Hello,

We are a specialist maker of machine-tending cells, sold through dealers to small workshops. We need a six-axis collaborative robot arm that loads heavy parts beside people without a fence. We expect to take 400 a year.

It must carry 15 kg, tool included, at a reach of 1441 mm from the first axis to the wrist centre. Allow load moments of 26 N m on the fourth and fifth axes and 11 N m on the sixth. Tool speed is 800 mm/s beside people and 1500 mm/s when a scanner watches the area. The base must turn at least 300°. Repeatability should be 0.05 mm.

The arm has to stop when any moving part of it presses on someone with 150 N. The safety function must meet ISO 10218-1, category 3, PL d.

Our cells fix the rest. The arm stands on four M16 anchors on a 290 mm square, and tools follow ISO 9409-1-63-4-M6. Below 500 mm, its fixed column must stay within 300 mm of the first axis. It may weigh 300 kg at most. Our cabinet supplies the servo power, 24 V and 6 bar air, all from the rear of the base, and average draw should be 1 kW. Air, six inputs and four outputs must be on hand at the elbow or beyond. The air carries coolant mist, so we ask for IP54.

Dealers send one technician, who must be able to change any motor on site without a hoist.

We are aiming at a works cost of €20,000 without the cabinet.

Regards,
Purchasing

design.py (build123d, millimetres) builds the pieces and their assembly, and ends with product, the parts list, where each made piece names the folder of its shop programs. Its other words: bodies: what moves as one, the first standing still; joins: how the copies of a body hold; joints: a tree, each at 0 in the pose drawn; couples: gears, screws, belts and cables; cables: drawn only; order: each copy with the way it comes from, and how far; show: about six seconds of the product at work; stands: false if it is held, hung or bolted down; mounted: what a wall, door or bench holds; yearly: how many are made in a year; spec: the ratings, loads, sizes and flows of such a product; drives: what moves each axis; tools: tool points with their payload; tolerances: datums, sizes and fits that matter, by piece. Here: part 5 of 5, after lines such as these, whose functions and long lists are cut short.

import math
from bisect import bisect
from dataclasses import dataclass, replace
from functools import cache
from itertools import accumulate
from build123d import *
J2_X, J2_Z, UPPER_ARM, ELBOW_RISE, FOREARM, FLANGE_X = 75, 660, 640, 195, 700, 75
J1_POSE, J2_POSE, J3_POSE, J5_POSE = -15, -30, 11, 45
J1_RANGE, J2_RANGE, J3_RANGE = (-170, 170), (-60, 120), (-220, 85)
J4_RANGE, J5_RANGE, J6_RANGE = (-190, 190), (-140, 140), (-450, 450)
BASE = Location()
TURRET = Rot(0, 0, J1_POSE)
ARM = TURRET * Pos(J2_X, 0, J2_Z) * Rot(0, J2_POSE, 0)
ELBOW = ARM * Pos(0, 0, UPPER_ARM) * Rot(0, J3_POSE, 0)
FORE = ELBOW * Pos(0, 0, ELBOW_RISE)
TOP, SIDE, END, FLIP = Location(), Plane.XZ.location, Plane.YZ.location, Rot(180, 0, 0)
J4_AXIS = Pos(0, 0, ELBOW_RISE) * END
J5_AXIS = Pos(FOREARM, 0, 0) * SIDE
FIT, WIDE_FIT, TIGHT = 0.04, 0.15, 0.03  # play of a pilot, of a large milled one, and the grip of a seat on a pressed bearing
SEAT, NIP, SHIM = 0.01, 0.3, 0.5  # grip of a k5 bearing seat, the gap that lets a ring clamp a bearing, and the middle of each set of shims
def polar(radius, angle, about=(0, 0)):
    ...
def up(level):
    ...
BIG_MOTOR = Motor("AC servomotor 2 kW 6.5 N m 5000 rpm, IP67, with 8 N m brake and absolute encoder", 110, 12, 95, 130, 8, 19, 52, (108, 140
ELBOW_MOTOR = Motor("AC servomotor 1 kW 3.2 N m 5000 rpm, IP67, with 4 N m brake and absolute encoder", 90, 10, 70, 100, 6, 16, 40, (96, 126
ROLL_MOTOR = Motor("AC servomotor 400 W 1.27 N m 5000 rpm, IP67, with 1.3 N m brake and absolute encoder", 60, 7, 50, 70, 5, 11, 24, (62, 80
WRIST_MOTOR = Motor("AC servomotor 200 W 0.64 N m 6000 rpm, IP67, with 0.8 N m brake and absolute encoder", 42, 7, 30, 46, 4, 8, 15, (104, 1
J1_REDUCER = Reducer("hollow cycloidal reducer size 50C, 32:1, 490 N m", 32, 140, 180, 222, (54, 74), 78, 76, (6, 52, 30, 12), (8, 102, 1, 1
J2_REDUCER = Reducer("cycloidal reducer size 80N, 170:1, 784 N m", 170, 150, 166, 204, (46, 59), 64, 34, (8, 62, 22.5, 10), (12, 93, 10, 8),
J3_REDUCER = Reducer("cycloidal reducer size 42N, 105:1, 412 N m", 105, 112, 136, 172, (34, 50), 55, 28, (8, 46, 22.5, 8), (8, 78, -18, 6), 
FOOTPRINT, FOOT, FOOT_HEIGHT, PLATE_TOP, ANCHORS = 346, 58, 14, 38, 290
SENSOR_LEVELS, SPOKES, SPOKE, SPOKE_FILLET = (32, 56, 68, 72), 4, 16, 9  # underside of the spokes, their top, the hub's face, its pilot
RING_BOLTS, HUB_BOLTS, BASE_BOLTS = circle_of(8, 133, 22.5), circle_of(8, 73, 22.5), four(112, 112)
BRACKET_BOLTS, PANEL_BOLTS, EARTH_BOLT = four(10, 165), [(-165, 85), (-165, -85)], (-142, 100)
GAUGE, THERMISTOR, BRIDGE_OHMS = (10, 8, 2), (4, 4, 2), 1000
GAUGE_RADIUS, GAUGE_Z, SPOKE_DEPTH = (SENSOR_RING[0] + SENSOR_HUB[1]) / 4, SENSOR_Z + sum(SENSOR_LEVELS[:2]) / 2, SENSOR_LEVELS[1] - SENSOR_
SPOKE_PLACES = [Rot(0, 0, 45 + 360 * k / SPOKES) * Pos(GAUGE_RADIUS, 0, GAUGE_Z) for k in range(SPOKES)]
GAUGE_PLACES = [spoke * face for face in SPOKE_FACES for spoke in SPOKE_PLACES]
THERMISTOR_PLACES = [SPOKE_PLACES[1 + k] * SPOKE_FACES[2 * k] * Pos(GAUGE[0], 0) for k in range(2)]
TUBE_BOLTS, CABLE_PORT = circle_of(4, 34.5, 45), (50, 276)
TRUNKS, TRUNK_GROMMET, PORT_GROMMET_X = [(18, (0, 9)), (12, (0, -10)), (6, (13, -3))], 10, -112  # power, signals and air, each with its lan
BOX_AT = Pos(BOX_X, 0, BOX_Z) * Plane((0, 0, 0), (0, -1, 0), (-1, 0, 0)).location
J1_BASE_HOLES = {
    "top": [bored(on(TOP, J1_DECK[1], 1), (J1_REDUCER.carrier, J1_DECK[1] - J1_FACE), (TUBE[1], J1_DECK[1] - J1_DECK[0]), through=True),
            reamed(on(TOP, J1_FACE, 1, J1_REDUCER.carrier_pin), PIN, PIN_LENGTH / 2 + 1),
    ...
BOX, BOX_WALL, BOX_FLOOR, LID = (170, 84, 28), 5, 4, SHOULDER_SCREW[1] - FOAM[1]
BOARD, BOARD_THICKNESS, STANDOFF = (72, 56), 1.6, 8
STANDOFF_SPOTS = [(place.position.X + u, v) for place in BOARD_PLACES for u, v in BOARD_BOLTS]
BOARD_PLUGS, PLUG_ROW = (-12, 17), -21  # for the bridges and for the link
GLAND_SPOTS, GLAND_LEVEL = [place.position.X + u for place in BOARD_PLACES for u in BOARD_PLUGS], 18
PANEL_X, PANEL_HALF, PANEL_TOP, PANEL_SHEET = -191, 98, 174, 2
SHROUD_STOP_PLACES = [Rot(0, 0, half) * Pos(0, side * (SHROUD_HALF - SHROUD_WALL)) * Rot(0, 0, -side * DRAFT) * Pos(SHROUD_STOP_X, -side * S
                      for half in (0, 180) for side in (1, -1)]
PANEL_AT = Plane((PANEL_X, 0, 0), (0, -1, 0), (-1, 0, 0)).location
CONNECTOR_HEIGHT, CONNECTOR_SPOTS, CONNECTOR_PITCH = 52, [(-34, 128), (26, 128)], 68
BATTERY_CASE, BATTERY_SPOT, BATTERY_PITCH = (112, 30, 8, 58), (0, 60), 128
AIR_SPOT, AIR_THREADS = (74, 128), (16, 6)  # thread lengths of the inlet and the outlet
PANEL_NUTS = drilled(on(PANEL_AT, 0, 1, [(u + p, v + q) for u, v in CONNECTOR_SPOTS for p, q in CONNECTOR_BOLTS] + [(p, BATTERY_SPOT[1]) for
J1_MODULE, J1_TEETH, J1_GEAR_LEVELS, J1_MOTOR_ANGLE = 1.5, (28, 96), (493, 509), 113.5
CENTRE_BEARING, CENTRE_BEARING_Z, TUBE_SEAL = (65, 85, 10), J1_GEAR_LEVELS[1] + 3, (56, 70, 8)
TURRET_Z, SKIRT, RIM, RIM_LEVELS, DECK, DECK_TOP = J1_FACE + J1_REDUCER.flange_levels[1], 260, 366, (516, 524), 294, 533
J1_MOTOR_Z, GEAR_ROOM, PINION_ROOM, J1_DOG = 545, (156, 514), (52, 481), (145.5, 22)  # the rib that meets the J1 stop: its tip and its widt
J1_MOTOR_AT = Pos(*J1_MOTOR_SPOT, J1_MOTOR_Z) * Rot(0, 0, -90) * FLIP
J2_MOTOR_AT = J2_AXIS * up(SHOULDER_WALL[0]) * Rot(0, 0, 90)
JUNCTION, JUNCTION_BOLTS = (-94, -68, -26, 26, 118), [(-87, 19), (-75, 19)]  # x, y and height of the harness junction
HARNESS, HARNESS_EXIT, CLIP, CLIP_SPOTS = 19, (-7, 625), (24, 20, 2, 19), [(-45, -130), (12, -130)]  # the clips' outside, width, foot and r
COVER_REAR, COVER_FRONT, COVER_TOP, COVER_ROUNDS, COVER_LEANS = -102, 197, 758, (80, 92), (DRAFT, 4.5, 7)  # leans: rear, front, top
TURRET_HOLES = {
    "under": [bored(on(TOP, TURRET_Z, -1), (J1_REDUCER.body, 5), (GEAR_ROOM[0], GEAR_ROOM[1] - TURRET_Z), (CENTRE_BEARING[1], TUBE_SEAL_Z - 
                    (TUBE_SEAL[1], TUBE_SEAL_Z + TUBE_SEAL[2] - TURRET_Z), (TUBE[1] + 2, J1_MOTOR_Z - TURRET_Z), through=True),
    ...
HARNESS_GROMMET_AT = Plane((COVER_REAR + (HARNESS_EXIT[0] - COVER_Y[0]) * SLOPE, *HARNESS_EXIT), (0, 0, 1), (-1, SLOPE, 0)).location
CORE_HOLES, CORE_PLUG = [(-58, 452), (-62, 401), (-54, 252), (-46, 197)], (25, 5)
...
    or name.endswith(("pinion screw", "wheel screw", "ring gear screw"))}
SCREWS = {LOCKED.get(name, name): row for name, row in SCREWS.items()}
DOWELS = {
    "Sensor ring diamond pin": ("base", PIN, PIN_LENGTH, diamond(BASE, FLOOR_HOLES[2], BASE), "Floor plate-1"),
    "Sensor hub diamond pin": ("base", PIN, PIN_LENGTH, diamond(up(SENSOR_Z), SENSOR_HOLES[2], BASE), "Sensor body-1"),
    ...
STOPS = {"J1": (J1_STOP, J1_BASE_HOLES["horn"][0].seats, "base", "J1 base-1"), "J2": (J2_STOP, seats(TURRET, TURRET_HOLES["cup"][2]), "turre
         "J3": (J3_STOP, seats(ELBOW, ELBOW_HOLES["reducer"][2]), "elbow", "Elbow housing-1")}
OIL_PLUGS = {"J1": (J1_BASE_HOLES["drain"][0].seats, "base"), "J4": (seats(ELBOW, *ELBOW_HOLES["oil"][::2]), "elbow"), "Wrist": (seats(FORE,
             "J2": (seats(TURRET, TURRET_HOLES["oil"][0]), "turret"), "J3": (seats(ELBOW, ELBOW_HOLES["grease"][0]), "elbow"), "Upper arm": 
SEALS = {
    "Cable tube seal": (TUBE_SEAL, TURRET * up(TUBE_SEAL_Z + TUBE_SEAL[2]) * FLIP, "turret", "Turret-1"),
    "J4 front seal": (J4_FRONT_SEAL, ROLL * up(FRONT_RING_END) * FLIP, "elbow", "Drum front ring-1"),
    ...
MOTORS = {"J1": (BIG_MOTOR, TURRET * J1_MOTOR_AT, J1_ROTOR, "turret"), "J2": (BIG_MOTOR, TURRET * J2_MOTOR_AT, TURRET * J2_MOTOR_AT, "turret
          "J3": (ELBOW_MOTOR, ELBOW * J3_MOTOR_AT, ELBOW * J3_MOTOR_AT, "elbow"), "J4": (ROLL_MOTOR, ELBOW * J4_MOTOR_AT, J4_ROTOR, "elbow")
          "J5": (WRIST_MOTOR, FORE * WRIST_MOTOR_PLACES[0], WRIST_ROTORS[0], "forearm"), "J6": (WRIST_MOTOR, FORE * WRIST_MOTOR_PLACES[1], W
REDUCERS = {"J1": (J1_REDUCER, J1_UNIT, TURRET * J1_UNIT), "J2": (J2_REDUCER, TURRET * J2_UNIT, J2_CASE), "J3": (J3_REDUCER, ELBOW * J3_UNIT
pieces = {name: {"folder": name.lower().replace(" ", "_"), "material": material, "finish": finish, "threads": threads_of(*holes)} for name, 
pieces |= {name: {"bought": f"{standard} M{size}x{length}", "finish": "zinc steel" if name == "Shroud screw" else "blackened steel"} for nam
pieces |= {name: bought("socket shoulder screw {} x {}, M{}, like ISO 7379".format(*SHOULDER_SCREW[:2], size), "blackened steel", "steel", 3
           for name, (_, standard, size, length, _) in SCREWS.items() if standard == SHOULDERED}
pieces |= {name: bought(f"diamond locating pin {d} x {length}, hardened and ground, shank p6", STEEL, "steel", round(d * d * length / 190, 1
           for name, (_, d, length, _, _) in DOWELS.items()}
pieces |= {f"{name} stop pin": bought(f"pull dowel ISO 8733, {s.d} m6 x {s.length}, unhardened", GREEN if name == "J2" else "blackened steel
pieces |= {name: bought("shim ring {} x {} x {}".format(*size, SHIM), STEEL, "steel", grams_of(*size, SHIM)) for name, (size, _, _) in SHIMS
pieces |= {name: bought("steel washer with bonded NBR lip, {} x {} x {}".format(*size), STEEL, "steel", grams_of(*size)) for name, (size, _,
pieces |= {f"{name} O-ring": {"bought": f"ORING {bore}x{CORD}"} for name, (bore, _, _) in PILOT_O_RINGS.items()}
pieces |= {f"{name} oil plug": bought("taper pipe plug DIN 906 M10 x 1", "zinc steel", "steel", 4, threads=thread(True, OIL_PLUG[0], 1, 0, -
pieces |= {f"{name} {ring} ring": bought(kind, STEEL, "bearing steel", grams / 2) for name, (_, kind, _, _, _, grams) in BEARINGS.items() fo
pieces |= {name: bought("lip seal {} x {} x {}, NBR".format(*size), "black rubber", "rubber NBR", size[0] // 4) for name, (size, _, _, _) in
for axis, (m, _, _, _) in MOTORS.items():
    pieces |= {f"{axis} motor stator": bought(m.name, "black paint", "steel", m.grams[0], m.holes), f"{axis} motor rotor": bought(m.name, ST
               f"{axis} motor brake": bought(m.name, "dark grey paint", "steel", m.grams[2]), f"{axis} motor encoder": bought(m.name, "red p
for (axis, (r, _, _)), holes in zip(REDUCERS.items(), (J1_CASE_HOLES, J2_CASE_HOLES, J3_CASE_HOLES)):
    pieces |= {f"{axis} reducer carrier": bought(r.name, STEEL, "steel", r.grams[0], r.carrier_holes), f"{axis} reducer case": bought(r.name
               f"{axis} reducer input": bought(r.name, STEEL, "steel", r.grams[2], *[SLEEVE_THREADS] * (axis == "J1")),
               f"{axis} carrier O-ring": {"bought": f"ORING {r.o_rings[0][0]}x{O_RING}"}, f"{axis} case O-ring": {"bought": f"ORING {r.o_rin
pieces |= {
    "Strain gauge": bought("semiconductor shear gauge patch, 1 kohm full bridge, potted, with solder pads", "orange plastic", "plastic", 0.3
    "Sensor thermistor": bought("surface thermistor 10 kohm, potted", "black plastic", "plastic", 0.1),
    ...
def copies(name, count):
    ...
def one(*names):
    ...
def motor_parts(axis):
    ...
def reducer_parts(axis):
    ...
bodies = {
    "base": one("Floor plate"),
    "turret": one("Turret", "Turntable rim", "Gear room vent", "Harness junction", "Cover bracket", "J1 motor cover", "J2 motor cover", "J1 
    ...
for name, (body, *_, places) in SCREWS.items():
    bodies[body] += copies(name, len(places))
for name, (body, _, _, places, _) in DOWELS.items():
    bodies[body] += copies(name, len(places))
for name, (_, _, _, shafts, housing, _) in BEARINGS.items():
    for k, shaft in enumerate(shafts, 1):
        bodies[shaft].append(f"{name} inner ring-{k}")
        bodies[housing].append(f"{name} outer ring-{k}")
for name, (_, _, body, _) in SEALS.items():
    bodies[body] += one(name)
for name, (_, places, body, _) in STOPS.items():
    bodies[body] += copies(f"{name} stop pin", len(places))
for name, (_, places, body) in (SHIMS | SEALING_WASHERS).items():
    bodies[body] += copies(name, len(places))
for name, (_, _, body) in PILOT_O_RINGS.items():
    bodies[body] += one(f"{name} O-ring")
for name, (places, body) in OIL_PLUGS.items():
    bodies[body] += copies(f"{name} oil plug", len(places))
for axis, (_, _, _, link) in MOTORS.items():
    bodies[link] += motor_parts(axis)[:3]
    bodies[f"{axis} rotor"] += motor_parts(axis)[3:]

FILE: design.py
# Inner rings sit on k5 seats, but for the two that the J4 shaft nut sets and the one that the cross shaft's end screw clamps. Outer rings that aren't pressed slide into H7 seats, and are clamped or float.
BEARING_SHAFTS = {"Centre gear bearing": ["Centre gear-1"], "J4 bearing": ["J4 hub-1"], "J5 bearing": ["Wrist body-1"], "J6 bearing": ["Tool flange-1"],
                  "Wrist shaft bearing": ["J5 hypoid pinion-1"] * 2 + ["J6 hypoid pinion-1"] * 2, "Cross shaft bearing": ["Cross shaft-1"]}
joins = [[pin, host, "press"] for name, (_, _, _, places, host) in DOWELS.items() for pin in copies(name, len(places))]
joins += [[f"{name}-1", host, "press"] for name, (_, _, _, host) in SEALS.items()]
joins += [[f"{name} inner ring-{k}", shaft, "press"] for name, shafts in BEARING_SHAFTS.items() for k, shaft in enumerate(shafts, 1)]

joins += [[cup, "J4 carrier-1", "press"] for cup in copies("J4 shaft bearing outer ring", 2)] + [[nut, "Connector panel-1", "press"] for nut in copies("Panel nut", len(PANEL_NUTS.mouths))]
joins += [["J5 wear sleeve-1", "Wrist body-1", "press"], ["Port grommet-1", "Forearm-1", "press"]]
joins += [[pin, host, "press"] for name, (_, places, _, host) in STOPS.items() for pin in copies(f"{name} stop pin", len(places))]
joins += [[plug, "Upper arm-1", "press"] for plug in copies("Core plug", len(CORE_HOLES))] + [["J4 carrier cap-1", "J4 carrier-1", "press"]]
joins += [[grommet, "Elbow housing-1", "press"] for grommet in copies("Cable grommet", len(CABLE_WELLS))]
joins += [["Base grommet-1", "J1 base-1", "press"], ["Turret grommet-1", "Turret-1", "press"], ["Harness grommet-1", "J1 motor cover-1", "glue"]]
# The stops are fixed with ABS solvent cement, in the jig that the shrouds are drilled in.
joins += [[copy, f"Lower {half} shroud-1", "glue"] for copy, half in zip(copies("Shroud stop", len(SHROUD_STOP_PLACES)), ("front", "front", "rear", "rear"))]
joins += [[patch, "Sensor body-1", "glue"] for patch in copies("Strain gauge", len(GAUGE_PLACES)) + copies("Sensor thermistor", 2)]


def way(frame, sign=1):
    return Plane(frame).z_dir * sign


def hinge(name, link, moves, frame, limits=None, pose=0, sign=1):
    return {"name": name, "type": "hinge", "on": link, "moves": moves, "at": frame.position, "axis": way(frame, sign)} | ({"range": [end - pose for end in limits]} if limits else {})


joints = [
    hinge("J1", "base", "turret", J1_UNIT, J1_RANGE, J1_POSE), hinge("J2", "turret", "upper arm", J2_CASE, J2_RANGE, J2_POSE, -1), hinge("J3", "upper arm", "elbow", J3_CASE, J3_RANGE, J3_POSE, -1),
    hinge("J4", "elbow", "forearm", ROLL * up(DRUM[1]), J4_RANGE), hinge("J5", "forearm", "wrist", TILT * up(J5_BEARING_LEVEL), J5_RANGE, J5_POSE, -1), hinge("J6", "wrist", "flange", SPIN * up(J6_BEARING_X), J6_RANGE),
    hinge("centre gear", "turret", "centre gear", up(CENTRE_BEARING_Z), sign=-1), hinge("J4 shaft", "elbow", "J4 shaft", DRIVE4 * Pos(*J4_SHAFT_SPOT, TAPER_LEVELS[0]), sign=-1),
    hinge("cross shaft", "wrist", "cross shaft", TILT * up(CROSS_BEARING_LEVEL)),
    *(hinge(f"{axis} shaft", "forearm", f"{axis} shaft", place * up(GEAR_CASE[1])) for axis, place in zip(("J5", "J6"), WRIST_SHAFT_PLACES)),
    *(hinge(f"{axis} rotor", link, f"{axis} rotor", rotor) for axis, (_, _, rotor, link) in MOTORS.items()),
]


def unit(follows, drive, ratio, *between):
    return {"follows": follows, "drive": drive, "ratio": ratio, "between": one(*between), "unit": True}


def spur_pair(follows, drive, teeth, *between):
    return {"follows": follows, "drive": drive, "ratio": -teeth[1] / teeth[0], "between": list(between)}


# The J6 shaft follows the cross shaft's turn in the forearm, which is J5's tilt as well; only its turn in the wrist body is coupled here
couples = [
    unit("centre gear", "J1", J1_REDUCER.ratio, "J1 reducer input", "J1 reducer carrier"), spur_pair("J1 rotor", "centre gear", J1_TEETH, "J1 pinion-1", "Centre gear-1"),
    unit("J2 rotor", "J2", J2_REDUCER.ratio, "J2 reducer input", "J2 reducer case"), unit("J3 rotor", "J3", J3_REDUCER.ratio, "J3 reducer input", "J3 reducer carrier"),
    unit("J4 shaft", "J4", J4_HYPOID_RATIO, "J4 hypoid pinion", "J4 ring gear"), spur_pair("J4 rotor", "J4 shaft", J4_TEETH, "J4 pinion-1", "J4 spur wheel-1"),
    unit("J5 shaft", "J5", J5_HYPOID_RATIO, "J5 hypoid pinion", "J5 ring gear"), spur_pair("J5 rotor", "J5 shaft", WRIST_TEETH, "Wrist pinion-1", "Wrist spur wheel-1"),
    unit("cross shaft", "J6", BEVEL_RATIO, "Bevel pinion", "Bevel ring"), unit("J6 shaft", "cross shaft", J6_HYPOID_RATIO, "J6 hypoid pinion", "J6 ring gear"),
    spur_pair("J6 rotor", "J6 shaft", WRIST_TEETH, "Wrist pinion-2", "Wrist spur wheel-2"),
]
# Rated torque is the motor's times the ratio times 0.8, or 0.6 through J5's one-start hypoid pair; J1 and J2 are held to their reducers' ratings, J6 to its bevel pair's. Peak is 2.5 times that.
# The robot is rated by the speed of its tool: 800 mm/s beside people, 1500 mm/s while a scanner watches the area. J1 to J3 reach that with the arm stretched out; the wrist axes are held by their motors.
drives = [{"joint": axis, "by": one(f"{axis} motor stator", f"{axis} motor rotor"), "rated": rated, "peak": round(2.5 * rated), "speed": speed, "brake": True} | ({"with": "J5"} if axis == "J6" else {})
          for axis, rated, speed in (("J1", 490, 60), ("J2", 784, 60), ("J3", 268, 105), ("J4", 62, 430), ("J5", 38, 360), ("J6", 18, 720))]


def put(names, frame=None, sign=1, travel=0):
    return {"put": names} | ({"from": way(frame, sign), "travel": travel} if frame else {})


def group(name, *steps):
    return {"group": name, "steps": [step for item in steps for step in (item if isinstance(item, list) else [item])]}


def fasten(*names):
    """Steps that drive the screws of these names, those that point one way together."""
    steps = {}
    for name in (LOCKED.get(name, name) for name in names):
        *_, length, places = SCREWS[name]
        for copy, place in zip(copies(name, len(places)), places):
            steps.setdefault((name, tuple(round(v, 3) for v in way(place))), put([], place, 1, length + 12))["put"].append(copy)
    return list(steps.values())


def pin(name, frame, sign):
    return put(copies(name, len(DOWELS[name][3])), frame, sign, 30)


def bearing(name, frame, sign, travel, k=1):
    return put([f"{name} outer ring-{k}", f"{name} inner ring-{k}"], frame, sign, travel)


def stop(name, frame):
    return put(copies(f"{name} stop pin", len(STOPS[name][1])), frame, 1, 50)


def patches(name, places):
    return [put([f"{name}-{k}"], place, 1, 10) for k, place in enumerate(places, 1)]


def oil_plugs(name):
    return [put([f"{name} oil plug-{k}"], seat, 1, 12) for k, seat in enumerate(OIL_PLUGS[name][0], 1)]


def geared_motor(axis, pinion, *washers):
    rotor = MOTORS[axis][2]
    return group(f"{axis} motor", put(motor_parts(axis)), put(one(f"{axis} motor O-ring"), rotor, 1, 60), put([pinion], rotor, 1, 60), [put([washer], rotor, 1, 10) for washer in washers], fasten(f"{axis} pinion screw"))


def sealed_reducer(axis, *steps):
    """The input gears of J2 and J3 come in later, on their motors."""
    _, carrier, case = REDUCERS[axis]
    return group(f"{axis} reducer", put(reducer_parts(axis)[:3 if axis == "J1" else 2]), put(one(f"{axis} carrier O-ring"), carrier, -1, 10), put(one(f"{axis} case O-ring"), case, 1, 40),
                 pin(f"{axis} carrier diamond pin", carrier, -1), pin(f"{axis} case diamond pin", case, 1), *steps)


def wrist_shaft(axis, k):
    return group(f"{axis} shaft", put(one(f"{axis} hypoid pinion")), bearing("Wrist shaft bearing", ROLL, -1, 30, 2 * k - 1), bearing("Wrist shaft bearing", ROLL, 1, 60, 2 * k))


def wrist_motor(axis, k):
    """It goes in by the cover's opening, behind the bridge, and then forward into the gear case."""
    return [geared_motor(axis, f"Wrist pinion-{k}", f"Wrist pinion washer-{k}"), {"put": [f"@{axis} motor"], "path": [way(ROLL, -1) * 30, way(ACROSS) * 70]}]


def lower_shroud(half, first, sign):
    stops = [put([f"Shroud stop-{k}"], SHROUD_STOP_PLACES[k - 1] * SIDE, inward, 10) for k, inward in ((first, 1), (first + 1, -1))]
    return [group(f"lower {half} shroud", put(one(f"Lower {half} shroud")), stops), put([f"@lower {half} shroud"], END, sign, 220)]


ACROSS = TURRET * SIDE
order = group(
    "robot", put(one("Floor plate")), pin("Sensor ring diamond pin", TOP, 1), put(one("Earth tag"), TOP, 1, 10), fasten("Earth screw"),
    group("sensor", put(one("Sensor body")), patches("Strain gauge", GAUGE_PLACES), patches("Sensor thermistor", THERMISTOR_PLACES), pin("Sensor hub diamond pin", TOP, 1)), put(["@sensor"], TOP, 1, 20), fasten("Sensor ring screw"),
    put(one("Sensor top plate"), TOP, 1, 20), fasten("Sensor hub screw"), pin("J1 base dowel", TOP, 1), pin("J1 base diamond pin", TOP, 1),
    put(copies("Shroud bracket", 2), TOP, 1, 200), fasten("Bracket screw"),
    group("panel", put(one("Connector panel")), put(copies("Panel nut", len(PANEL_NUTS.mouths)), PANEL_AT, -1, 6),
          put(one("Power connector", "Signal connector", "Battery case", "Air coupling"), PANEL_AT, 1, 70), fasten("Connector screw"),
          put(one("Air coupling nut"), PANEL_AT, -1, 20)), put(["@panel"], PANEL_AT, 1, 80), fasten("Panel screw"),
    group("waist", put(one("Turret")), put(one("Cable tube seal"), TOP, -1, 70), put(one("Turntable rim"), TOP, -1, 60), fasten("Rim screw"),
          sealed_reducer("J1", put(one("Centre gear"), TOP, 1, 20), fasten("Centre gear screw"), bearing("Centre gear bearing", TOP, 1, 15)),
          put(["@J1 reducer"], TOP, -1, 100), fasten("J1 case screw"),
          group("J1 base", put(one("J1 base")), stop("J1", TOP), oil_plugs("J1"), put(one("Base grommet"), END, -1, 45)), put(["@J1 base"], TOP, -1, 80), fasten("J1 carrier screw"),
          group("cable tube", put(one("Cable tube")), put(one("Cable tube O-ring"), TOP, 1, 175)), put(["@cable tube"], TOP, -1, 340), fasten("Cable tube screw")),
    put(["@waist"], TOP, 1, 300), [{"put": [f"J1 base screw-{k}"], "path": [[0, 0, 60], [x, y, 0]]} for k, (x, y) in enumerate(BASE_BOLTS, 1)],
    put(one("Gear room vent"), ACROSS, 1, 30), put(copies("Harness clip", len(CLIP_SPOTS)), TOP, 1, 20), fasten("Clip screw"), put(one("Cover bracket"), TOP, 1, 20), fasten("Cover bracket screw"),
    stop("J2", ACROSS), oil_plugs("J2"), put(one("Turret grommet"), TOP, 1, 15),
    group("upper arm", put(one("Upper arm")), put(copies("Core plug", len(CORE_HOLES)), ACROSS, -1, 15), put(copies("Harness clamp", 2), ACROSS, 1, 50), fasten("Clamp screw", "Clamp lip screw"), oil_plugs("Upper arm"),
          sealed_reducer("J2"), put(["@J2 reducer"], ACROSS, -1, 40), fasten("J2 case screw"),
          sealed_reducer("J3"), put(["@J3 reducer"], ACROSS, -1, 60), fasten("J3 inner case screw", "J3 outer case screw")),
    put(["@upper arm"], ACROSS, 1, 130), fasten("J2 carrier screw"),
    geared_motor("J2", "J2 reducer input-1"), {"put": ["@J2 motor"], "path": [way(ACROSS, -1) * 90, [0, 0, 200]]},
    [{"put": copies("J2 motor screw", 4)[k:k + 2], "path": [way(ACROSS, -1) * 45, way(TURRET * END, side) * 180]} for k, side in ((0, -1), (2, 1))],
    geared_motor("J1", "J1 pinion-1", "J1 pinion washer-1"), put(["@J1 motor"], TOP, 1, 100), fasten("J1 motor screw"), put(one("Harness junction"), TOP, 1, 50), fasten("Junction screw"),
    group("elbow", put(one("Elbow housing")), stop("J3", ACROSS), oil_plugs("J3"), oil_plugs("J4"), put(one("Harness breakout"), ACROSS, 1, 50), fasten("Breakout screw"),
          put(copies("Cable grommet", len(CABLE_WELLS)), ELBOW, -1, 12)),
    put(["@elbow"], ACROSS, -1, 60), fasten("J3 carrier screw"), geared_motor("J3", "J3 reducer input-1"), put(["@J3 motor"], ACROSS, -1, 100), fasten("J3 motor screw"),
    bearing("J4 bearing", ROLL, 1, 25), put(one("Front ring O-ring"), ROLL, 1, 10),
    group("front ring", put(one("Drum front ring")), put(one("J4 front seal"), ROLL, 1, 15)), put(["@front ring"], ROLL, 1, 20), fasten("Front ring screw"),
    group("forearm", put(one("Forearm")), pin("Gear case dowel", ROLL, 1), pin("Gear case diamond pin", ROLL, 1),
          group("J4 hub", put(one("J4 hub")), pin("Forearm diamond pin", ROLL, 1), pin("J4 ring gear diamond pin", ROLL, -1)), put(["@J4 hub"], ROLL, -1, 15),
          put(copies("Forearm sealing washer", len(FOREARM_BOLTS)), ROLL, -1, 95), fasten("Forearm screw"),
          put(one("Port grommet"), ACROSS, 1, 65), put(one("Wrist junction"), ACROSS, 1, 60), fasten("Wrist junction screw")),
    put(["@forearm"], ROLL, 1, 125), put(one("J4 ring gear shim"), ROLL, -1, 110), put(one("J4 ring gear"), ROLL, -1, 110), fasten("J4 ring gear screw"),
    group("J4 carrier", put(one("J4 carrier")), pin("J4 carrier dowel", DRIVE4, -1), pin("J4 carrier diamond pin", DRIVE4, -1),
          bearing("J4 shaft bearing", DRIVE4, -1, 20), bearing("J4 shaft bearing", DRIVE4, 1, 35, 2),
          group("J4 shaft", put(one("J4 hypoid pinion")), put(one("J4 spur wheel"), DRIVE4, 1, 60), put(one("J4 pinion shim"), DRIVE4, 1, 45)),
          put(["@J4 shaft"], DRIVE4, -1, 50), put(one("J4 shaft nut"), DRIVE4, 1, 25),
          put(one("J4 carrier cap"), DRIVE4, 1, 12), geared_motor("J4", "J4 pinion-1", "J4 pinion washer-1"), put(["@J4 motor"], DRIVE4, 1, 75), fasten("J4 motor screw")),
    put(["@J4 carrier"], DRIVE4, 1, 70), fasten("J4 carrier screw"),
    group("partition", put(one("Drum partition")), put(one("J4 rear seal"), ROLL, -1, 15)), put(["@partition"], ROLL, -1, 45), fasten("Partition screw"),
    group("gear case", put(one("Wrist gear case")), pin("Wrist dowel", ROLL, 1), pin("Wrist diamond pin", ROLL, 1)),
    put(["@gear case"], ROLL, 1, 20), fasten("Gear case screw"), wrist_motor("J5", 1), wrist_motor("J6", 2), fasten("Wrist motor screw"),
    group("wrist", put(one("Wrist housing")), oil_plugs("Wrist"), put(one("J5 seal"), TILT, -1, 12), put(one("J5 bearing shim"), TILT, 1, 55), bearing("J5 bearing", TILT, 1, 55),
          put(one("J5 bearing clamp"), TILT, 1, 50), fasten("J5 clamp screw"),
          group("wrist body", put(one("Wrist body")), put(one("J5 wear sleeve"), TILT, 1, 20), put(one("J6 rear seal"), SPIN, -1, 12), pin("J5 ring gear diamond pin", TILT, 1)), put(["@wrist body"], TILT, -1, 30),
          group("cross shaft", put(one("Cross shaft")), bearing("Cross shaft bearing", TILT, -1, 45), put(one("Bevel pinion"), TILT, -1, 35), pin("Bevel pinion pin", SPIN, 1), pin("J6 ring gear diamond pin", TILT, 1)),
          put(["Cross shaft shim-1"], TILT, 1, 60), put(["@cross shaft"], TILT, 1, 90), put(["Cross shaft shim-2"], TILT, 1, 50), put(one("J5 ring gear"), TILT, 1, 50), fasten("J5 ring gear screw"),
          put(copies("Wrist shaft shim", 2), ROLL, -1, 70), wrist_shaft("J5", 1), put(["@J5 shaft"], ROLL, -1, 125), wrist_shaft("J6", 2), put(["@J6 shaft"], ROLL, -1, 125),
          put(copies("Wrist shaft shim", 4)[2:], ROLL, -1, 20), put(one("Shaft retainer"), ROLL, -1, 25), fasten("Retainer screw"),
          put(copies("Wrist spur wheel", 2), ROLL, -1, 15), put(copies("Wrist wheel washer", 2), ROLL, -1, 10), fasten("J5 wheel screw", "J6 wheel screw"),
          put(one("J6 ring gear shim"), TILT, 1, 25), put(one("J6 ring gear"), TILT, 1, 25), fasten("J6 ring gear screw"), bearing("Cross shaft tip bearing", TILT, 1, 15),
          put(one("Cross shaft washer"), TILT, 1, 10), fasten("Cross shaft screw"), put(one("Wrist cover"), TILT, 1, 15), fasten("Wrist cover screw"),
          # The bevel ring lies in a nest with its shim over the spigot, and stays there until the flange is screwed down on it.
          group("flange", put(one("Bevel ring")), put(one("Bevel ring shim"), SPIN, 1, 5),
                group("tool flange", put(one("Tool flange")), pin("Bevel ring diamond pin", SPIN, -1),
                      group("flange ring", put(one("Flange ring")), put(one("J6 front seal"), SPIN, 1, 20), put(one("Flange ring O-ring"), SPIN, -1, 20)),
                      put(["@flange ring"], SPIN, -1, 110), bearing("J6 bearing", SPIN, -1, 85)),
                put(["@tool flange"], SPIN, 1, 75), put(copies("Flange sealing washer", len(BEVEL_BOLTS)), SPIN, 1, 16), fasten("Bevel ring screw")),
          put(["@flange"], SPIN, 1, 100), fasten("Flange ring screw")),
    put(["@wrist"], ROLL, 1, 30), fasten("Wrist inner screw", "Wrist outer screw"),
    put(one("Elbow connector box", "Tool socket"), ACROSS, -1, 50), fasten("Connector box screw"), put(one("Air outlet"), ACROSS, -1, 12),
    put(one("Drum rear plate"), ROLL, -1, 15), fasten("Rear plate screw"),
    group("buttons", put(one("Button plate")), put(one("Red button", "White button"), ELBOW, 1, 30), put(copies("Button nut", 2), ELBOW, -1, 40)), put(["@buttons"], ELBOW, 1, 45), fasten("Button plate screw"),
    group("sensor box", put(one("Sensor box")), put(copies("Cable gland", len(GLAND_SPOTS)), TOP, -1, 12), put(copies("Standoff", len(STANDOFF_SPOTS)), BOX_AT, 1, 30)),
    put(["@sensor box"], BOX_AT, 1, 30), fasten("Sensor box screw"), put(copies("Sensor board", 2), BOX_AT, 1, 25), fasten("Board screw"),
    put(one("Sensor box gasket"), BOX_AT, 1, 10), put(one("Sensor box lid"), BOX_AT, 1, 10), fasten("Lid screw"),
    put(one("Forearm gasket"), ACROSS, 1, 35), put(one("Forearm cover"), ACROSS, 1, 35), fasten("Forearm cover screw"),
    put(one("J3 motor cover"), ACROSS, -1, 175), fasten("J3 cover screw"), put(one("J4 motor cover"), DRIVE4, 1, 105), fasten("J4 cover screw"),
    put(one("J1 motor cover", "J2 motor cover"), ACROSS, -1, 220), fasten("Shoulder cover screw"), put(one("Harness grommet"), TURRET * HARNESS_GROMMET_AT, 1, 20),
    lower_shroud("front", 1, 1), lower_shroud("rear", 3, -1), put(one("Upper front shroud"), END, 1, 220), put(one("Upper rear shroud"), END, -1, 250), fasten("Shroud screw"),
)["steps"]

LINK_FRAMES = {"base": BASE, "turret": TURRET, "upper arm": ARM, "elbow": ELBOW, "forearm": FORE}
AHEAD, BACK, LEFT, RIGHT, UP, DOWN = (1, 0, 0), (-1, 0, 0), (0, 1, 0), (0, -1, 0), (0, 0, 1), (0, 0, -1)


def via(link, point, heading, frame=TOP):
    place = LINK_FRAMES[link] * frame
    spot = (place * Pos(*point)).position
    return [link, spot, ((place * Pos(*point) * Pos(*heading)).position - spot).normalized()]


def cable(d, *through, finish="black rubber"):
    return {"d": d, "finish": finish, "through": list(through)}


def plug(link, place, m, encoder, end):
    return via(link, m.socket(encoder, end), (0, 0, -end), place)


def trunk(k, start, end, finish="black rubber"):
    """From the panel, slack across the sensor, through the grommet in the J1 base and up the cable tube to the junction."""
    d, (x, y) = TRUNKS[k]
    return cable(d, *start, *(via("base", (PORT_GROMMET_X + run, y, CABLE_PORT[1] - x), AHEAD) for run in (0, TRUNK_GROMMET)), via("base", (x, y, 365), UP),
                 *(via("turret", (x, y, J1_MOTOR_Z - run), UP) for run in (TRUNK_GROMMET, 0)), via("turret", (JUNCTION[1], *end), BACK), finish=finish)


def on_spoke(k, point, heading):
    return via("base", point, heading, SPOKE_PLACES[k])


def bridge_leads(way):
    """One channel's wiring: on each spoke from the flank's patch to that on top (1) or underneath (-1), then round from spoke to spoke, and by the thermistor to its own board."""
    face, flank, last = way * (SPOKE_DEPTH / 2 + GAUGE[2]), way * (SPOKE / 2 + GAUGE[2]), (3 - way) // 2
    leads = [cable(1, on_spoke(k, (0, flank, way * GAUGE[1] / 2), (0, 0, way)), on_spoke(k, (0, way * GAUGE[1] / 2, face), (0, -way, -way * 0.3)), finish="grey plastic") for k in range(SPOKES)]
    for k in (last + way * step for step in range(1, SPOKES)):
        leads.append(cable(3, on_spoke(k % SPOKES, (0, way * 2, face + way), (0, way, 0)), on_spoke((k + way) % SPOKES, (0, -way * 2, face + way), (0, way, 0)), finish="grey plastic"))
    under = [on_spoke(last, (10, -24, -8), (-0.2, -0.7, 0.7)), via("base", (-110, -24, GAUGE_Z + 16), (-0.55, 0.2, 0.8))] * (way < 0)
    return leads + [cable(4.5, on_spoke(last, (2, 0, face + way * 2), (1, 0, 0) if way > 0 else (0.6, -0.8, 0)), *under, via("base", (-136, 70 if way > 0 else -20, GAUGE_Z + 16), BACK),
                          via("base", (-156, 66, 204) if way > 0 else (-147, -30, 200), UP), *to_board(1 - way), finish="grey plastic")]


def to_board(gland):
    u = GLAND_SPOTS[gland]
    return via("base", (u, -BOX[1] / 2 - 18, GLAND_LEVEL), LEFT, BOX_AT), via("base", (u, -BOX[1] / 2 + 8, GLAND_LEVEL), LEFT, BOX_AT), via("base", (u, PLUG_ROW, BOX_FLOOR + STANDOFF + 4), (0, 1, -0.2), BOX_AT)


def through_clamp(k):
    return [via("upper arm", HARNESS_IN_CLAMP, LEFT, CLAMP_PLACES[k] * Pos(0, end * CLAMP_HOOK / 2)) for end in (-1, 1)]


def from_box(u, depth):
    return via("elbow", (u, ELBOW_BOX[1] / 2, -depth), LEFT, ELBOW_BOX_AT)


CONNECTOR_X, CONNECTOR_TOP, JUNCTION_TOP = PANEL_X + 24.5, CONNECTOR_SPOTS[0][1] + CONNECTOR_HEIGHT / 2, J1_MOTOR_Z + JUNCTION[4]
# Supply: the cabinet, which is left out, holds the six amplifiers, the brake outputs and the two-channel stop relay.
#   Motor rails   200 V three-phase, 25 A peak for J1 and J2, 14 A for J3, 6 A for J4 to J6: power connector, power trunk, junction, then one power lead a motor.
#                 Each motor has three phases, earth and a brake pair. The phases are 1.5 mm2 for J1 and J2, 1 for J3 and 0.5 for the wrist axes; the trunk has 36 cores.
#   Brakes        24 V, 1 A each, from the cabinet's brake outputs, in the same power leads.
#   Encoders      5 V, 0.3 A each, and 6 V from the battery case when the cabinet is off: signal connector, signal trunk, junction, then one encoder lead a motor.
#   J3 to J6      run on in the outer harness to the breakout and the elbow connector box; J5 and J6 through the J4 bore to the wrist junction.
#   Force sensor  24 V, 30 mA for each board, with its own RS-485 pair, from the signal connector; each board feeds its own eight bridges with 3.3 V.
#                 The cabinet compares the two channels every millisecond, and stops the arm on contact or if they differ.
#   Earth         from the power connector to its own screw on the floor plate, and in each power lead to the motor's case and so to its link.
#   Air           6 bar: coupling on the panel, hose to the junction, outer harness, hose from the breakout to the connector box, outlet.
#   Buttons       24 V, two channels, from the elbow connector box; the red one opens the stop relay, which cuts the motor rails and closes the brakes.
cables = [
    trunk(0, [via("base", (CONNECTOR_X, 22, CONNECTOR_TOP), UP), via("base", (CONNECTOR_X, 10, 220), UP)], (8, 604)),
    trunk(1, [via("base", (CONNECTOR_X, -24, CONNECTOR_TOP), UP), via("base", (CONNECTOR_X, -12, 226), UP)], (-13, 604)),
    trunk(2, [via("base", (PANEL_X + 16, -AIR_SPOT[0], AIR_SPOT[1]), AHEAD), via("base", (-153, -AIR_SPOT[0], 152), UP), via("base", (-151, -5, 240), (0.1, 0.4, 1))], (-3, 624), "blue plastic"),
    cable(3, via("base", (-172, -30, BATTERY_SPOT[1] + BATTERY_CASE[1] / 2), UP), via("base", (-172, -30, CONNECTOR_TOP - CONNECTOR_HEIGHT), UP)),
    cable(4, via("base", (PANEL_BOLTS[0][0], 38, CONNECTOR_TOP - CONNECTOR_HEIGHT), DOWN), via("base", (-160, 72, 78), (0.3, 0.7, -0.6)), via("base", (-4, -2.5, 2.5), (0.85, 0.4, -0.3), EARTH_AT), finish="yellow plastic"),
    *(cable(4, via("base", (-161, y, CONNECTOR_TOP), UP), via("base", (x, y, z), UP), *to_board(gland)) for x, y, z, gland in ((-181, -10, 222, 1), (-165, -42, 190, 3))),
    *bridge_leads(1), *bridge_leads(-1),
    cable(9, via("turret", (-76, 6, JUNCTION_TOP), UP), via("turret", (-52, 10, 694), (1, 0.3, 0)), via("turret", (-27, 22, 662), DOWN), plug("turret", J1_MOTOR_AT, BIG_MOTOR, False, -1)),
    cable(5, via("turret", (-89, 6, JUNCTION_TOP), UP), via("turret", (-86, 10, 700), UP), via("turret", (-66, 18, 724), (1, 0.4, 0)), plug("turret", J1_MOTOR_AT, BIG_MOTOR, True, -1)),
    *(cable(d, via("turret", (x, -7, JUNCTION_TOP), UP), via("turret", (-20, y, 726), AHEAD), via("turret", (J2_X - 36 + lane, y, 724), AHEAD), via("turret", (J2_X + lane, y + 36, 721), LEFT),
            plug("turret", J2_MOTOR_AT, BIG_MOTOR, encoder, 1)) for d, x, y, lane, encoder in ((9, -75, -18, 10, False), (5, -89, -8, -10, True))),
    cable(HARNESS, *(via("turret", (x, *HARNESS_EXIT), BACK) for x in (JUNCTION[0], COVER_REAR - 8)), via("turret", (-172, -66, 596), (0.05, -0.85, -0.5)),
          *(via("turret", (x + run * CLIP[1] / 2, y, DECK_TOP + CLIP[0] / 2 + 0.5), AHEAD) for (x, y), run in zip(CLIP_SPOTS, (-1, 1))),
          via("turret", (84, -190, 560), (0.3, -0.8, 0.5)), via("turret", (84, -224, 630), (-0.25, 0, 1)), via("upper arm", (-62, -216, 82), (-0.7, 0.1, 0.7)),
          *through_clamp(0), via("upper arm", (-122, -179, 370), UP), *through_clamp(1),
          via("upper arm", (-98, -192, 603), (0.6, -0.25, 0.75)), via("elbow", (10, -205, 3), (1, 0.1, 0.08)), via("elbow", (121, -140, 16), (0.8, 0.55, 0.2)),
          via("elbow", (-4, 0, BREAKOUT_AXIS), AHEAD, BREAKOUT_AT)),
    *(cable(d, via("elbow", (28, lane, BREAKOUT_AXIS + 2), AHEAD, BREAKOUT_AT), via("elbow", (262, -52, 66 + 1.2 * lane), (-0.1, 0.75, -0.65)), via("elbow", (226, -2, 34 + lane), (-0.8, 0.3, -0.5)),
            via("elbow", (ELBOW_BOX[0] / 2, 9 + 1.1 * lane, -32), BACK, ELBOW_BOX_AT)) for d, lane in ((11, 6), (10, -5.5))),
    cable(6, via("elbow", (28, 0, BREAKOUT_AXIS - 8), AHEAD, BREAKOUT_AT), via("elbow", (256, -46, 44), (-0.15, 0.75, -0.65)), via("elbow", (216, -4, 16), (-0.75, 0.25, -0.6)),
          via("elbow", (ELBOW_BOX[0] / 2, *AIR_INLET), BACK, ELBOW_BOX_AT)),
    *(cable(5 if encoder else 7, from_box(u, 9), via("elbow", (76, -21, over), (-1, 0.1, -0.3)), via("elbow", (51, 1, z), LEFT), plug("elbow", J3_MOTOR_AT, ELBOW_MOTOR, encoder, 1)) for u, over, z, encoder in ((-24, 5, -4, False), (-8, 11, 5, True))),
    *(cable(5 if encoder else 6, from_box(u, 32), via("elbow", (x, J4_COVER[1] - 1, CARRIER_TOP + 8), LEFT, J4_DRIVE), via("elbow", (x, J4_MOTOR_SPOT[1] - 34.5, CARRIER_TOP + 25), UP, J4_DRIVE),
            plug("elbow", J4_MOTOR_AT, ROLL_MOTOR, encoder, 1)) for u, x, encoder in ((30, 8, False), (40, -8, True))),
    *(cable(WRIST_LEAD, from_box(-2, 29 + y), *(via("elbow", (x + WELL_LANES[0], y, z), UP) for z in (WELL_Z - 2, 112)), via("elbow", (112, lane, 162), UP), via("elbow", (142, lane, ELBOW_RISE - 4), AHEAD),
            via("forearm", (272, 8, lane), AHEAD), via("forearm", (FORE_PORT[0], -BEAM_SIDES[0], lane), RIGHT), via("forearm", (FORE_PORT[0], -34, lane), RIGHT),
            via("forearm", (FORE_JUNCTION[0], -64, lane), AHEAD)) for (x, y), lane in zip(CABLE_WELLS, WRIST_LEAD_LANES)),

    *(cable(BUTTON_LEAD, from_box(10, 29 + y), *(via("elbow", (x + WELL_LANES[1], y, z), UP) for z in (WELL_Z - 2, 108)), via("elbow", (117, side * 2.8, ELBOW_RISE), UP),
            via("elbow", (spot, side, PAD_Z + BUTTON_SHEET - 24), UP)) for (x, y), (spot, side) in zip(CABLE_WELLS, BUTTON_SPOTS[::-1])),
    *(cable(4 if encoder else 6, via("forearm", (*WRIST_MOTOR.socket(encoder, -1)[:2], FORE_JUNCTION[1] - BEAM[1]), UP, place), plug("forearm", place, WRIST_MOTOR, encoder, -1))
      for place in WRIST_MOTOR_PLACES for encoder in (False, True)),
]


def bore(holes, k, size="H7"):
    """Step k of these bores."""
    return [{"at": mouth - holes.out * (holes.steps[k][1] - 1), "d": holes.steps[k][0], "size": size, "ra": 1.6} for mouth in holes.mouths]


def rounds(size, *steps, frame=TOP, ra=0.8):
    """Turned or ground steps (diameter, z0, z1). A bearing seat is drawn at the middle of k5 or g5."""
    return [{"at": (frame * up((low + high) / 2)).position, "d": d, "size": size, "ra": ra} for d, low, high in steps]


def levels(frame, *points):
    """Faces (radius, level) that set the gap under a bearing's clamp."""
    return [{"at": (frame * Pos(*polar(radius, 10), level)).position, "place": 0.03} for radius, level in points]


CLOSE = {
    "J1 base": bore(J1_BASE_HOLES["top"][0], 0),
    "Turret": bore(TURRET_HOLES["under"][0], 0) + bore(TURRET_HOLES["under"][0], 2) + bore(TURRET_HOLES["cup"][0], 0),
    "Centre gear": rounds("js5", (CENTRE_BEARING[0] + SEAT, CENTRE_BEARING_Z, CENTRE_BEARING_Z + CENTRE_BEARING[2])),
    "Upper arm": bore(ARM_HOLES["inner"][0], 0) + bore(ARM_HOLES["inner"][1], 0),
    "Elbow housing": bore(ELBOW_HOLES["reducer"][0], 0) + bore(ELBOW_HOLES["front"][0], 1) + levels(J4_AXIS, (FRONT_RING / 2 - 1, DRUM[1]), (J4_BEARING[1] / 2 - 2, J4_BEARING_X)),
    "Drum front ring": levels(TOP, (FRONT_RING / 2 - 2, DRUM[1] + NIP), (J4_BEARING[1] / 2 - 3, J4_BEARING_END)),
    "J4 hub": rounds("js5", HUB_TRACKS[1]),
    "J4 carrier": bore(CARRIER_HOLES["inner"][0], 0, "JS7") + bore(CARRIER_HOLES["outer"][0], 0, "JS7"),
    "Wrist housing": bore(WRIST_HOUSING_HOLES["side"][0], 0) + bore(WRIST_HOUSING_HOLES["side"][0], 1) + bore(WRIST_HOUSING_HOLES["rear"][0], 0)
                     + levels(J5_AXIS, (WRIST_ROOM / 2 - 2, J5_RING_LEVEL - NIP), (J5_BEARING[1] / 2 - 1, J5_BEARING_LEVEL - SHIM)),
    "Wrist cover": bore(WRIST_COVER_HOLES[0], 1) + rounds("js7", (WRIST_ROOM - FIT, -COVER_PILOT, 0), ra=1.6),
    "Cross shaft": rounds("js5", *CROSS_TRACKS),
    "Wrist body": bore(WRIST_BODY_HOLES["front"][0], 1) + bore(WRIST_BODY_HOLES["side"][0], 0) + rounds("js6", (J5_JOURNAL[1], J5_BEARING_LEVEL, BOSS_END), frame=SIDE)
                  + levels(END, (FLANGE_RING / 2 - 2, BODY[1]), (J6_BEARING[1] / 2 - 1, J6_BEARING_X)) + levels(SIDE, (J5_BEARING[0] / 2 - 2, BOSS_END), (J5_BEARING[0] / 2 + 1, J5_BEARING_LEVEL)),
    "Flange ring": levels(TOP, (FLANGE_RING / 2 - 2, BODY[1] + NIP), (J6_BEARING[1] / 2 - 1.5, J6_BEARING_END)),
    "Tool flange": rounds("js5", FLANGE_TRACKS[1]) + rounds("h8", FLANGE_RIM) + rounds("H7", (FLANGE_BORE, FLANGE_BACK, FLANGE_X), ra=1.6),
}
tolerances = {name: {"general": "ISO 2768-mK", "features": features} for name, features in CLOSE.items()}
product = {
    "name": "Six-axis collaborative robot arm, 15 kg, 1441 mm",
    "yearly": 400,
    "pieces": pieces, "bodies": bodies, "joins": joins, "joints": joints, "couples": couples, "drives": drives, "cables": cables, "order": order, "tolerances": tolerances,
    "tools": [{"on": "Tool flange-1", "at": (SPIN * up(FLANGE_X)).position, "payload_kg": 15}],
    "show": [{"move": {"J2": 45, "J3": 10, "J5": 9}, "seconds": 1.3}, {"move": {"J2": 20, "J3": 0, "J5": 20, "J6": 180}, "seconds": 0.8},
             {"move": {"J1": -60, "J4": 90, "J5": -80, "J6": -270}, "seconds": 1.7}, {"move": {"J2": 45, "J3": 10, "J4": 0, "J5": 9}, "seconds": 0.9},
             {"move": {"J1": 0, "J2": 0, "J3": 0, "J5": 0, "J6": 0}, "seconds": 1.7}],
    "stands": False, "mounted": ["Floor plate-1"],
    "spec": {"grams": 255000, "ip": 54, "watts": 1000, "mates": [["Tool flange-1", "PCD 63"], ["Floor plate-1", f"holes {ANCHORS}"]]},
}
